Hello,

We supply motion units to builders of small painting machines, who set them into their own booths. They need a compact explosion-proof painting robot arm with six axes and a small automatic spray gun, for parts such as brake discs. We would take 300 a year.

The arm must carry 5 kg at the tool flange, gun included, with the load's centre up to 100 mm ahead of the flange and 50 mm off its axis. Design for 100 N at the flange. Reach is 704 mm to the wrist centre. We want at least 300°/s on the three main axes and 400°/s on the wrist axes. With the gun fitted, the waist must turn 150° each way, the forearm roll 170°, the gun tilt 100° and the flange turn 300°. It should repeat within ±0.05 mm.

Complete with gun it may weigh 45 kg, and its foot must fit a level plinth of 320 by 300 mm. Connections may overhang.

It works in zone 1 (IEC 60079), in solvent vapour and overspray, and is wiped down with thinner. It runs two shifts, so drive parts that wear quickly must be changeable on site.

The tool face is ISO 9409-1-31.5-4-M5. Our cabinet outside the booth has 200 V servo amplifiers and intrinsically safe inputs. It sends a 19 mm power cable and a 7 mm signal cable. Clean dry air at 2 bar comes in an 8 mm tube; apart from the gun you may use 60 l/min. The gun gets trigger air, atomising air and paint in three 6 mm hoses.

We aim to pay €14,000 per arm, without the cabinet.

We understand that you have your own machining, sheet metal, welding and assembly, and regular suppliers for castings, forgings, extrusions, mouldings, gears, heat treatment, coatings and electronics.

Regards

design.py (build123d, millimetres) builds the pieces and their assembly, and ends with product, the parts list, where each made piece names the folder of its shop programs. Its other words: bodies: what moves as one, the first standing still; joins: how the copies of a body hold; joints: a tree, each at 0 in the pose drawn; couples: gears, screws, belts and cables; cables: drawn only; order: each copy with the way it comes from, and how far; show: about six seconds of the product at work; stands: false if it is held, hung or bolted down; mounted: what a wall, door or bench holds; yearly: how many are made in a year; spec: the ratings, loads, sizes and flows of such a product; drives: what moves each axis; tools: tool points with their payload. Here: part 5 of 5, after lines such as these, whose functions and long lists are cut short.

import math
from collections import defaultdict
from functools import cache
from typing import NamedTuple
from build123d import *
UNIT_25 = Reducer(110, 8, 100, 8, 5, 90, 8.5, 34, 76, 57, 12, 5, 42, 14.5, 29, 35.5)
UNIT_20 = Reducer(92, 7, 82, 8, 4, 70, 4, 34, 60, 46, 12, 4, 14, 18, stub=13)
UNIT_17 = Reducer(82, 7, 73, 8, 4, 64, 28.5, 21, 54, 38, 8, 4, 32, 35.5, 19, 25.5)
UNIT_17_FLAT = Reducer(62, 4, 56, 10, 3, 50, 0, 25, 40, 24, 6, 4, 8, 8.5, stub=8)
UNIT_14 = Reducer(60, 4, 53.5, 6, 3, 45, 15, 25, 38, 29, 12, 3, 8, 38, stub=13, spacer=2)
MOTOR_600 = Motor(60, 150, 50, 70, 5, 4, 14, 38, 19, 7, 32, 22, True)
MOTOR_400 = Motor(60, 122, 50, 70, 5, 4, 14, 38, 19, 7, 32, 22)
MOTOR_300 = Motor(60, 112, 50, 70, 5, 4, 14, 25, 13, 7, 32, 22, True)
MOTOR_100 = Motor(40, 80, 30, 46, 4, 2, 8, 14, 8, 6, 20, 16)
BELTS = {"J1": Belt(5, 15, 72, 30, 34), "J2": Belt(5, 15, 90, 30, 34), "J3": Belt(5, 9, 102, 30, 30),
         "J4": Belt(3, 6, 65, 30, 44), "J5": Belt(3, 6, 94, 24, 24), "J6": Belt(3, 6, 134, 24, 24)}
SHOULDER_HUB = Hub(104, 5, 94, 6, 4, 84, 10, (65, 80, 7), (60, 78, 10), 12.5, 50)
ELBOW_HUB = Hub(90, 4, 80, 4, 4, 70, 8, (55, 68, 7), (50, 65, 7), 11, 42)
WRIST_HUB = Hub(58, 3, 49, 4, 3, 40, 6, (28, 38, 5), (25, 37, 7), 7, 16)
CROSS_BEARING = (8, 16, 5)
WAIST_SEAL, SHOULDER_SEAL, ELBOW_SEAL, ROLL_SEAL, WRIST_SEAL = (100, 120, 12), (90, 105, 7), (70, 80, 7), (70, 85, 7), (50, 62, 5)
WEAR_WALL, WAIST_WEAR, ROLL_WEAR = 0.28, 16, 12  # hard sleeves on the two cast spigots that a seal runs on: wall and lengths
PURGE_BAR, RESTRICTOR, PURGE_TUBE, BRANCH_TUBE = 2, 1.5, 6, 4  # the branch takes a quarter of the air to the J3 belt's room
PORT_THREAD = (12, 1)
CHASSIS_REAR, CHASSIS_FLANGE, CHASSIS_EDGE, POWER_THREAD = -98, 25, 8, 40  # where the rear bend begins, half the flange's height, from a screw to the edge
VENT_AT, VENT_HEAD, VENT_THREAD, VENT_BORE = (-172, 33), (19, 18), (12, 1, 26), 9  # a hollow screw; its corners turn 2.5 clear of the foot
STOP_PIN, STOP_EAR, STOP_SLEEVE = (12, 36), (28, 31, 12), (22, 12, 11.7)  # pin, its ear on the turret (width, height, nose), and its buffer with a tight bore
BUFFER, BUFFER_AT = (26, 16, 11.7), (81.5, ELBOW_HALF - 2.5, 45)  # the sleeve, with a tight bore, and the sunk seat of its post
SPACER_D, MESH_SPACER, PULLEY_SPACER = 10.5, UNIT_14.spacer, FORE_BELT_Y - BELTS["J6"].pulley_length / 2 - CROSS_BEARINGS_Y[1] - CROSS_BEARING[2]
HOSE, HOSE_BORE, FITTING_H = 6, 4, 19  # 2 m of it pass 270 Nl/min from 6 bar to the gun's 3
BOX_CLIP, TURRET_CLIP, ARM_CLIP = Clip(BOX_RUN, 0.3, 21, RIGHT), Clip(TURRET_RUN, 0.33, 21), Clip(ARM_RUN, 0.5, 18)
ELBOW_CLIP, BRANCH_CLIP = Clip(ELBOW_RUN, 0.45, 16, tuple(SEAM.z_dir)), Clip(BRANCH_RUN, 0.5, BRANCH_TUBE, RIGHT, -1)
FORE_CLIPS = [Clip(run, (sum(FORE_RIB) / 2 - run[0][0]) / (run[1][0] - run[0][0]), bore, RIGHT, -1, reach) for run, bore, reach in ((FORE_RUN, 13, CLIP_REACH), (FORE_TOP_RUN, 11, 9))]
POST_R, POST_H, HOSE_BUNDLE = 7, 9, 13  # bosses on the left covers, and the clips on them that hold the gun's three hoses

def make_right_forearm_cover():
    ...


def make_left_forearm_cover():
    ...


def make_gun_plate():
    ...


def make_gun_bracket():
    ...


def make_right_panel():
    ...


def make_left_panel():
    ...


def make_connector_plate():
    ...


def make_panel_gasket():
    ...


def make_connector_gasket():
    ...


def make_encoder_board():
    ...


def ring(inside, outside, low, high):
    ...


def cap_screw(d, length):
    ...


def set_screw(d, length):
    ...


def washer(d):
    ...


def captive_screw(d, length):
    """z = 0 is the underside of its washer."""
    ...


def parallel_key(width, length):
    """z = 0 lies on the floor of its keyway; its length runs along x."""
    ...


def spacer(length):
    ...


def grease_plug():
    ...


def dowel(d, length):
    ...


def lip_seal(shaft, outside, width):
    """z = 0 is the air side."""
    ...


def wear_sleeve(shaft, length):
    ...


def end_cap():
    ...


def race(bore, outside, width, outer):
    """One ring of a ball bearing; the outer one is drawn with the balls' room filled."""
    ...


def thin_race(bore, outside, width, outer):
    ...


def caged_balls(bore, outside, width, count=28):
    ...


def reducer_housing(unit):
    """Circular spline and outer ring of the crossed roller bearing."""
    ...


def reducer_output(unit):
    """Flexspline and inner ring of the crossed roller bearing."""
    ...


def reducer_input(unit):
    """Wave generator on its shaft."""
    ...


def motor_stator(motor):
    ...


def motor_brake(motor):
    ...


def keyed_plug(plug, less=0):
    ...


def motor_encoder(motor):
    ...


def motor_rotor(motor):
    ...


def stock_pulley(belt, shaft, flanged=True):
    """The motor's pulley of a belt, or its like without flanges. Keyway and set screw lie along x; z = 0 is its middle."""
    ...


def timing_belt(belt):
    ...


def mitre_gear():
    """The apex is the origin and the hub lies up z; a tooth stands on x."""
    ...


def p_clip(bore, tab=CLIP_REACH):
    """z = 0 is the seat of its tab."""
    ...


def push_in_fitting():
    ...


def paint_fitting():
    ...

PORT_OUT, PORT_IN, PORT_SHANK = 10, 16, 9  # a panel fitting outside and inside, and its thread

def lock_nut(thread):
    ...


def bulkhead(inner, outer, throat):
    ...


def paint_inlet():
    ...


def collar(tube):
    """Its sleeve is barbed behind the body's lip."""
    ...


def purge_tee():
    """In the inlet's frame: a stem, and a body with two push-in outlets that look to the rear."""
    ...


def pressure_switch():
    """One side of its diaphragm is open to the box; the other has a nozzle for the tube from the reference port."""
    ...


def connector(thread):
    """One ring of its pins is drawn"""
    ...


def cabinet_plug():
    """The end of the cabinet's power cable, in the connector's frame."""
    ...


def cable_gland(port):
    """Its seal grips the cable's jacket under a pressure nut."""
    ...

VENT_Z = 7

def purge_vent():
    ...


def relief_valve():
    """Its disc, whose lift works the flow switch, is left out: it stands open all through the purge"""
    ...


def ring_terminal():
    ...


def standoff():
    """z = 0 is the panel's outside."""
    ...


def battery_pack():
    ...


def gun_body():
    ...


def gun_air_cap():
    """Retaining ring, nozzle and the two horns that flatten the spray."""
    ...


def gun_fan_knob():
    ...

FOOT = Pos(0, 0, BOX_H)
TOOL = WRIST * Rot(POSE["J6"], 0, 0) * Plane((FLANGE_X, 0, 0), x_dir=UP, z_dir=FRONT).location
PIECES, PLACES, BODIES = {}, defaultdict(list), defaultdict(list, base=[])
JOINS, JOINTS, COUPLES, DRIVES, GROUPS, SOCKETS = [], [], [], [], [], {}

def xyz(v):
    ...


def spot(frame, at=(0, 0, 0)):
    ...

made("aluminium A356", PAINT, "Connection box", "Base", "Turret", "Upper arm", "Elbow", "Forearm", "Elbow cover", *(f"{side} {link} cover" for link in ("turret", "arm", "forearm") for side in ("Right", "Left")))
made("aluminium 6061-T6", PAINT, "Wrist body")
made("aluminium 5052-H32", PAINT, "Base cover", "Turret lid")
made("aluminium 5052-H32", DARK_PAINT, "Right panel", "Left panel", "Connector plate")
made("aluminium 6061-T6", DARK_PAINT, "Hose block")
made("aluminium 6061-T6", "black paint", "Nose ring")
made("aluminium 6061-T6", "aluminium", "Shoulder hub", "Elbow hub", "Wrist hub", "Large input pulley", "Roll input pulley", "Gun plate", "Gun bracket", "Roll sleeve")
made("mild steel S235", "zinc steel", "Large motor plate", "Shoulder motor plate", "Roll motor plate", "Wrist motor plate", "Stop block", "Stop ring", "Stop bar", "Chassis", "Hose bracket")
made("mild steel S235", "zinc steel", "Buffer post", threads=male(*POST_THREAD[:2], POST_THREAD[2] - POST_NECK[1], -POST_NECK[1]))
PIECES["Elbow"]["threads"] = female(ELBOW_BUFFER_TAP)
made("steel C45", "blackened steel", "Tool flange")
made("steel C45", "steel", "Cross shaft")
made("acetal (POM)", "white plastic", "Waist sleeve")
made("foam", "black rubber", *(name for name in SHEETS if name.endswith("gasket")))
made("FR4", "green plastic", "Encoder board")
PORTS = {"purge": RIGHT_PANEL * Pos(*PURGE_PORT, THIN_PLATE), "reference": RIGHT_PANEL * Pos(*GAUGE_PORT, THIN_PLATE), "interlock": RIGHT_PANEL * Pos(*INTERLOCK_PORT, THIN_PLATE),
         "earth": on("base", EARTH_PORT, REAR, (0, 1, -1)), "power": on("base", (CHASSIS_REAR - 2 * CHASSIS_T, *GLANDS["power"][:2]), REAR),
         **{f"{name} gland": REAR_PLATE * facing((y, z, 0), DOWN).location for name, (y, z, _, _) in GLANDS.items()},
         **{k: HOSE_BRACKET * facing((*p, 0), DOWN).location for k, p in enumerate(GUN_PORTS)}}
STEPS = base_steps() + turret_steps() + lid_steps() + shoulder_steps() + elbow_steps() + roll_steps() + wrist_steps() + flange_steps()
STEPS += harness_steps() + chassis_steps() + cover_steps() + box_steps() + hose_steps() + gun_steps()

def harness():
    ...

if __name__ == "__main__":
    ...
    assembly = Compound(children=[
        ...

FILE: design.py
        *[place * make_right_forearm_cover() for place in PLACES["Right forearm cover"]],  # Right forearm cover
        *[place * make_left_forearm_cover() for place in PLACES["Left forearm cover"]],  # Left forearm cover
        *[place * make_right_panel() for place in PLACES["Right panel"]],  # Right panel
        *[place * make_left_panel() for place in PLACES["Left panel"]],  # Left panel
        *[place * make_encoder_board() for place in PLACES["Encoder board"]],  # Encoder board
        *[place * make_connector_plate() for place in PLACES["Connector plate"]],  # Connector plate
        *[place * make_panel_gasket() for place in PLACES["Panel gasket"]],  # Panel gasket
        *[place * make_connector_gasket() for place in PLACES["Connector gasket"]],  # Connector gasket
        *[place * make_gun_plate() for place in PLACES["Gun plate"]],  # Gun plate
        *[place * make_gun_bracket() for place in PLACES["Gun bracket"]],  # Gun bracket
        *[place * reducer_housing(UNIT_25) for place in PLACES["Reducer 25 housing"]],  # Reducer 25 housing
        *[place * reducer_output(UNIT_25) for place in PLACES["Reducer 25 output"]],  # Reducer 25 output
        *[place * reducer_input(UNIT_25) for place in PLACES["Reducer 25 input"]],  # Reducer 25 input
        *[place * lip_seal(*WAIST_SEAL) for place in PLACES["Seal 100x120x12"]],  # Seal 100x120x12
        *[place * motor_stator(MOTOR_400) for place in PLACES["Motor 400 W stator"]],  # Motor 400 W stator
        *[place * motor_rotor(MOTOR_400) for place in PLACES["Motor 400 W rotor"]],  # Motor 400 W rotor
        *[place * motor_brake(MOTOR_400) for place in PLACES["Motor 400 W brake"]],  # Motor 400 W brake
        *[place * motor_encoder(MOTOR_400) for place in PLACES["Motor 400 W encoder"]],  # Motor 400 W encoder
        *[place * stock_pulley(BELTS["J1"], MOTOR_400.shaft) for place in PLACES["Pulley 5M 30x15"]],  # Pulley 5M 30x15
        *[place * timing_belt(BELTS["J1"]) for place in PLACES["J1 belt"]],  # J1 belt
        *[place * keyed_plug("Power plug") for place in PLACES["Power plug"]],  # Power plug
        *[place * keyed_plug("Encoder plug") for place in PLACES["Encoder plug"]],  # Encoder plug
        *[place * relief_valve() for place in PLACES["Relief valve"]],  # Relief valve
        *[place * purge_vent() for place in PLACES["Purge vent"]],  # Purge vent
        *[place * lock_nut(40) for place in PLACES["Lock nut M40"]],  # Lock nut M40
        *[place * wear_sleeve(WAIST_SEAL[0], WAIST_WEAR) for place in PLACES["Wear sleeve 100"]],  # Wear sleeve 100
        *[place * dowel(*STOP_PIN) for place in PLACES["Stop pin"]],  # Stop pin
        *[place * ring(STOP_SLEEVE[2], STOP_SLEEVE[0], 0, STOP_SLEEVE[1]) for place in PLACES["Stop buffer"]],  # Stop buffer
        *[place * ring(BUFFER[2], BUFFER[0], 0, BUFFER[1]) for place in PLACES["Buffer"]],  # Buffer
        *[place * lip_seal(*SHOULDER_SEAL) for place in PLACES["Seal 90x105x7"]],  # Seal 90x105x7
        *[place * thin_race(*SHOULDER_HUB.bearing, True) for place in PLACES["Bearing 60x78 outer ring"]],  # Bearing 60x78 outer ring
        *[place * thin_race(*SHOULDER_HUB.bearing, False) for place in PLACES["Bearing 60x78 inner ring"]],  # Bearing 60x78 inner ring
        *[place * caged_balls(*SHOULDER_HUB.bearing) for place in PLACES["Bearing 60x78 balls"]],  # Bearing 60x78 balls
        *[place * lip_seal(*SHOULDER_HUB.seal) for place in PLACES["Seal 65x80x7"]],  # Seal 65x80x7
        *[place * motor_stator(MOTOR_600) for place in PLACES["Motor 600 W stator"]],  # Motor 600 W stator
        *[place * motor_rotor(MOTOR_600) for place in PLACES["Motor 600 W rotor"]],  # Motor 600 W rotor
        *[place * motor_brake(MOTOR_600) for place in PLACES["Motor 600 W brake"]],  # Motor 600 W brake
        *[place * motor_encoder(MOTOR_600) for place in PLACES["Motor 600 W encoder"]],  # Motor 600 W encoder
        *[place * timing_belt(BELTS["J2"]) for place in PLACES["J2 belt"]],  # J2 belt
        *[place * lip_seal(*ELBOW_SEAL) for place in PLACES["Seal 70x80x7"]],  # Seal 70x80x7
        *[place * reducer_housing(UNIT_20) for place in PLACES["Reducer 20 housing"]],  # Reducer 20 housing
        *[place * reducer_output(UNIT_20) for place in PLACES["Reducer 20 output"]],  # Reducer 20 output
        *[place * reducer_input(UNIT_20) for place in PLACES["Reducer 20 input"]],  # Reducer 20 input
        *[place * stock_pulley(BELTS["J3"], MOTOR_300.shaft) for place in PLACES["Pulley 5M 30x9"]],  # Pulley 5M 30x9
        *[place * stock_pulley(BELTS["J3"], UNIT_20.in_d, False) for place in PLACES["Plain pulley 5M 30x9"]],  # Plain pulley 5M 30x9
        *[place * thin_race(*ELBOW_HUB.bearing, True) for place in PLACES["Bearing 50x65 outer ring"]],  # Bearing 50x65 outer ring
        *[place * thin_race(*ELBOW_HUB.bearing, False) for place in PLACES["Bearing 50x65 inner ring"]],  # Bearing 50x65 inner ring
        *[place * caged_balls(*ELBOW_HUB.bearing) for place in PLACES["Bearing 50x65 balls"]],  # Bearing 50x65 balls
        *[place * lip_seal(*ELBOW_HUB.seal) for place in PLACES["Seal 55x68x7"]],  # Seal 55x68x7
        *[place * motor_stator(MOTOR_300) for place in PLACES["Motor 300 W stator"]],  # Motor 300 W stator
        *[place * motor_rotor(MOTOR_300) for place in PLACES["Motor 300 W rotor"]],  # Motor 300 W rotor
        *[place * motor_brake(MOTOR_300) for place in PLACES["Motor 300 W brake"]],  # Motor 300 W brake
        *[place * motor_encoder(MOTOR_300) for place in PLACES["Motor 300 W encoder"]],  # Motor 300 W encoder
        *[place * timing_belt(BELTS["J3"]) for place in PLACES["J3 belt"]],  # J3 belt
        *[place * reducer_housing(UNIT_17) for place in PLACES["Reducer 17 housing"]],  # Reducer 17 housing
        *[place * reducer_output(UNIT_17) for place in PLACES["Reducer 17 output"]],  # Reducer 17 output
        *[place * reducer_input(UNIT_17) for place in PLACES["Reducer 17 input"]],  # Reducer 17 input
        *[place * lip_seal(*ROLL_SEAL) for place in PLACES["Seal 70x85x7"]],  # Seal 70x85x7
        *[place * motor_stator(MOTOR_100) for place in PLACES["Motor 100 W stator"]],  # Motor 100 W stator
        *[place * motor_rotor(MOTOR_100) for place in PLACES["Motor 100 W rotor"]],  # Motor 100 W rotor
        *[place * motor_brake(MOTOR_100) for place in PLACES["Motor 100 W brake"]],  # Motor 100 W brake
        *[place * motor_encoder(MOTOR_100) for place in PLACES["Motor 100 W encoder"]],  # Motor 100 W encoder
        *[place * stock_pulley(BELTS["J4"], MOTOR_100.shaft) for place in PLACES["Pulley 3M 30x6"]],  # Pulley 3M 30x6
        *[place * timing_belt(BELTS["J4"]) for place in PLACES["J4 belt"]],  # J4 belt
        *[place * wear_sleeve(ROLL_SEAL[0], ROLL_WEAR) for place in PLACES["Wear sleeve 70"]],  # Wear sleeve 70
        *[place * end_cap() for place in PLACES["End cap"]],  # End cap
        *[place * lip_seal(*WRIST_SEAL) for place in PLACES["Seal 50x62x5"]],  # Seal 50x62x5
        *[place * reducer_housing(UNIT_17_FLAT) for place in PLACES["Reducer 17 flat housing"]],  # Reducer 17 flat housing
        *[place * reducer_output(UNIT_17_FLAT) for place in PLACES["Reducer 17 flat output"]],  # Reducer 17 flat output
        *[place * reducer_input(UNIT_17_FLAT) for place in PLACES["Reducer 17 flat input"]],  # Reducer 17 flat input
        *[place * stock_pulley(BELTS["J5"], MOTOR_100.shaft) for place in PLACES["Pulley 3M 24x6"]],  # Pulley 3M 24x6
        *[place * stock_pulley(BELTS["J5"], CROSS_BEARING[0], False) for place in PLACES["Plain pulley 3M 24x6"]],  # Plain pulley 3M 24x6
        *[place * timing_belt(BELTS["J5"]) for place in PLACES["J5 belt"]],  # J5 belt
        *[place * race(*CROSS_BEARING, True) for place in PLACES["Bearing 688 outer ring"]],  # Bearing 688 outer ring
        *[place * race(*CROSS_BEARING, False) for place in PLACES["Bearing 688 inner ring"]],  # Bearing 688 inner ring
        *[place * mitre_gear() for place in PLACES["Mitre gear"]],  # Mitre gear
        *[place * spacer(MESH_SPACER) for place in PLACES["Spacer 2"]],  # Spacer 2
        *[place * spacer(PULLEY_SPACER) for place in PLACES["Spacer 3.5"]],  # Spacer 3.5
        *[place * grease_plug() for place in PLACES["Grease plug"]],  # Grease plug
        *[place * race(*WRIST_HUB.bearing, True) for place in PLACES["Bearing 6805 outer ring"]],  # Bearing 6805 outer ring
        *[place * race(*WRIST_HUB.bearing, False) for place in PLACES["Bearing 6805 inner ring"]],  # Bearing 6805 inner ring
        *[place * lip_seal(*WRIST_HUB.seal) for place in PLACES["Seal 28x38x5"]],  # Seal 28x38x5
        *[place * reducer_housing(UNIT_14) for place in PLACES["Reducer 14 housing"]],  # Reducer 14 housing
        *[place * reducer_output(UNIT_14) for place in PLACES["Reducer 14 output"]],  # Reducer 14 output
        *[place * reducer_input(UNIT_14) for place in PLACES["Reducer 14 input"]],  # Reducer 14 input
        *[place * timing_belt(BELTS["J6"]) for place in PLACES["J6 belt"]],  # J6 belt
        *[place * p_clip(TURRET_CLIP.bore) for place in PLACES["P-clip 21"]],  # P-clip 21
        *[place * p_clip(ARM_CLIP.bore) for place in PLACES["P-clip 18"]],  # P-clip 18
        *[place * p_clip(ELBOW_CLIP.bore) for place in PLACES["P-clip 16"]],  # P-clip 16
        *[place * p_clip(FORE_CLIPS[1].bore, FORE_CLIPS[1].reach) for place in PLACES["P-clip 11"]],  # P-clip 11
        *[place * p_clip(BRANCH_CLIP.bore) for place in PLACES["P-clip 4"]],  # P-clip 4
        *[place * p_clip(HOSE_BUNDLE) for place in PLACES["P-clip 13"]],  # P-clip 13
        *[place * push_in_fitting() for place in PLACES["Hose fitting"]],  # Hose fitting
        *[place * paint_fitting() for place in PLACES["Paint fitting"]],  # Paint fitting
        *[place * paint_inlet() for place in PLACES["Paint inlet"]],  # Paint inlet
        *[place * bulkhead(PURGE_TUBE, 8, RESTRICTOR) for place in PLACES["Purge inlet"]],  # Purge inlet
        *[place * collar(8) for place in PLACES["Purge inlet collar"]],  # Purge inlet collar
        *[place * lock_nut(12) for place in PLACES["Lock nut M12"]],  # Lock nut M12
        *[place * pressure_switch() for place in PLACES["Pressure switch"]],  # Pressure switch
        *[place * bulkhead(BRANCH_TUBE, 2, 2) for place in PLACES["Reference port"]],  # Reference port
        *[place * collar(2) for place in PLACES["Reference port cap"]],  # Reference port cap
        *[place * purge_tee() for place in PLACES["Purge tee"]],  # Purge tee
        *[place * standoff() for place in PLACES["Blind clinch standoff M3"]],  # Blind clinch standoff M3
        *[place * battery_pack() for place in PLACES["Battery pack"]],  # Battery pack
        *[place * bulkhead(HOSE, HOSE, HOSE - 1) for place in PLACES["Gun line inlet"]],  # Gun line inlet
        *[place * collar(HOSE) for place in PLACES["Gun line inlet collar"]],  # Gun line inlet collar
        *[place * connector(POWER_THREAD) for place in PLACES["Power connector"]],  # Power connector
        *[place * cabinet_plug() for place in PLACES["Cabinet plug"]],  # Cabinet plug
        *[place * cable_gland("power") for place in PLACES["Power gland"]],  # Power gland
        *[place * cable_gland("signal") for place in PLACES["Signal gland"]],  # Signal gland
        *[place * lock_nut(32) for place in PLACES["Lock nut M32"]],  # Lock nut M32
        *[place * connector(PORT_THREAD[0]) for place in PLACES["Interlock connector"]],  # Interlock connector
        *[place * lock_nut(20) for place in PLACES["Lock nut M20"]],  # Lock nut M20
        *[place * ring_terminal() for place in PLACES["Earth terminal"]],  # Earth terminal
        *[place * gun_body() for place in PLACES["Spray gun body"]],  # Spray gun body
        *[place * gun_air_cap() for place in PLACES["Spray gun air cap"]],  # Spray gun air cap
        *[place * gun_fan_knob() for place in PLACES["Spray gun fan knob"]],  # Spray gun fan knob
        *[place * dowel(5, 10) for place in PLACES["Dowel 5x10"]],  # Dowel 5x10
        *[place * dowel(6, 14) for place in PLACES["Dowel 6x14"]],  # Dowel 6x14
        *[place * cap_screw(3, 6) for place in PLACES["Screw M3x6"]],  # Screw M3x6
        *[place * cap_screw(3, 8) for place in PLACES["Screw M3x8"]],  # Screw M3x8
        *[place * cap_screw(3, 10) for place in PLACES["Screw M3x10"]],  # Screw M3x10
        *[place * cap_screw(3, 12) for place in PLACES["Screw M3x12"]],  # Screw M3x12
        *[place * cap_screw(3, 30) for place in PLACES["Screw M3x30"]],  # Screw M3x30
        *[place * cap_screw(4, 8) for place in PLACES["Screw M4x8"]],  # Screw M4x8
        *[place * cap_screw(4, 10) for place in PLACES["Screw M4x10"]],  # Screw M4x10
        *[place * cap_screw(4, 12) for place in PLACES["Screw M4x12"]],  # Screw M4x12
        *[place * cap_screw(4, 14) for place in PLACES["Screw M4x14"]],  # Screw M4x14
        *[place * cap_screw(4, 16) for place in PLACES["Screw M4x16"]],  # Screw M4x16
        *[place * cap_screw(4, 20) for place in PLACES["Screw M4x20"]],  # Screw M4x20
        *[place * cap_screw(5, 12) for place in PLACES["Screw M5x12"]],  # Screw M5x12
        *[place * cap_screw(5, 14) for place in PLACES["Screw M5x14"]],  # Screw M5x14
        *[place * cap_screw(5, 16) for place in PLACES["Screw M5x16"]],  # Screw M5x16
        *[place * cap_screw(5, 20) for place in PLACES["Screw M5x20"]],  # Screw M5x20
        *[place * cap_screw(6, 16) for place in PLACES["Screw M6x16"]],  # Screw M6x16
        *[place * cap_screw(6, 18) for place in PLACES["Screw M6x18"]],  # Screw M6x18
        *[place * cap_screw(8, 22) for place in PLACES["Screw M8x22"]],  # Screw M8x22
        *[place * cap_screw(10, 35) for place in PLACES["Screw M10x35"]],  # Screw M10x35
        *[place * captive_screw(3, 10) for place in PLACES["Captive screw M3x10"]],  # Captive screw M3x10
        *[place * captive_screw(4, 12) for place in PLACES["Captive screw M4x12"]],  # Captive screw M4x12
        *[place * captive_screw(4, 14) for place in PLACES["Captive screw M4x14"]],  # Captive screw M4x14
        *[place * captive_screw(4, 8) for place in PLACES["Earth screw M4x8"]],  # Earth screw M4x8
        *[place * captive_screw(5, 8) for place in PLACES["Earth screw M5x8"]],  # Earth screw M5x8
        *[place * set_screw(3, 4) for place in PLACES["Set screw M3x4"]],  # Set screw M3x4
        *[place * set_screw(4, 10) for place in PLACES["Set screw M4x10"]],  # Set screw M4x10
        *[place * parallel_key(2, 8) for place in PLACES["Key 2x2x8"]],  # Key 2x2x8
        *[place * parallel_key(5, 12) for place in PLACES["Key 5x5x12"]],  # Key 5x5x12
        *[place * parallel_key(5, 16) for place in PLACES["Key 5x5x16"]],  # Key 5x5x16
        *[place * washer(10) for place in PLACES["Washer M10"]],  # Washer M10
    ])

# Electrics. Amplifiers, purge controller and the two-channel stop circuit are in the cabinet outside the booth, behind its 10 A breaker; the stop buttons and a loss
# of pressure open its contactor, which cuts the drives, the brakes' and the encoders' supply. The cabinet's two cables enter by Ex glands and are plugged in inside the purged box.
#   200 V three-phase, from the amplifiers, by the 19 mm cable and the power connector (13 A a pin): J1 2.8 A (8.4 peak), J2 4 A (12 peak), J3 2.2 A (6.6 peak) on 0.75 mm2 in 6.5 mm;
#     J4, J5, J6 0.9 A (2.7 peak) on 0.25 mm2 in 5 mm. One black screened torsion cable a motor carries U, V, W, earth and the brake pair to its power plug.
#   24 V 2 A, from the cabinet's brake output, by the power connector: three brakes of 0.3 A, three of 0.25 A, on 0.25 mm2 in the same black cables.
#   5 V 0.9 A, from the cabinet, by the grey cable to the encoder board: six encoders of 0.12 A, each by its green cable.
#   6 V 0.3 mA, from the potted battery, which can give 30 mA at most, by its red and black leads to the board's diode and resistor: keeps the encoders' turn counts.
#   8 V 8 mA, from the purge controller's barriers, by the blue interlock connector alone: pressure switch and flow switch, each by two blue leads.
#   Earth: from the 37th pin of the power connector by the green wire to its own screw on the box; the base by its bare foot; each link by the earth core of the motor
#     that it carries; each cover, panel and plate by its bare seat, which is masked for painting; gun, holder and wrist by the steel braid of the paint hose,
#     which runs in one piece from the bare hose bracket; the screws on the base take the bonding straps.
# Between the clips lie 565 mm of the harness for J1, 335 for J2, 360 for J3 and 550 for J4: none is twisted by more than 360 degrees a metre, which is the cables' rating.
# The J1 and J4 belts go round it: they are changed over its unplugged end.
product = {
    "name": "Explosion-proof six-axis painting robot",
    "yearly": 300,
    "pieces": PIECES,
    "bodies": dict(BODIES),
    "joins": JOINS,
    "joints": JOINTS,
    "couples": COUPLES,
    "drives": DRIVES,
    "tools": [{"on": "Tool flange-1", "at": xyz(TOOL.position), "payload_kg": 5}],
    "cables": harness(),
    "order": GROUPS + STEPS,
    "show": [{"move": {"J1": -35, "J2": 8, "J3": 6, "J5": -14, "J6": -35}, "seconds": 1},
             {"move": {"J1": 35, "J2": 8, "J3": 6, "J5": -14, "J6": 35}, "seconds": 1.4},
             {"move": {"J1": 20, "J2": -30, "J3": 38, "J4": 45, "J5": -40, "J6": 0}, "seconds": 1},
             {"move": {"J1": -25, "J2": -45, "J3": 10, "J4": -45, "J5": -125, "J6": -40}, "seconds": 1.5},
             {"move": {"J1": 0, "J2": 0, "J3": 0, "J4": 0, "J5": 0, "J6": 0}, "seconds": 1.4}],
    "stands": False,
    "mounted": ["Connection box-1"],
    "spec": {"grams": 36200,
             "volts": 200,
             "loads": [{"on": "Tool flange-1", "newtons": 100}],  # the payload at twice its weight
             "mates": [["Tool flange-1", "PCD 31.5"]],
             "flows": [{"of": "air", "bar": PURGE_BAR, "in": xyz(spot(PORTS["purge"], (0, 0, PORT_OUT))), "out": xyz(spot(FOOT, (VENT_AT[0] - 8, VENT_AT[1], VENT_Z))), "bore": RESTRICTOR}]},
}
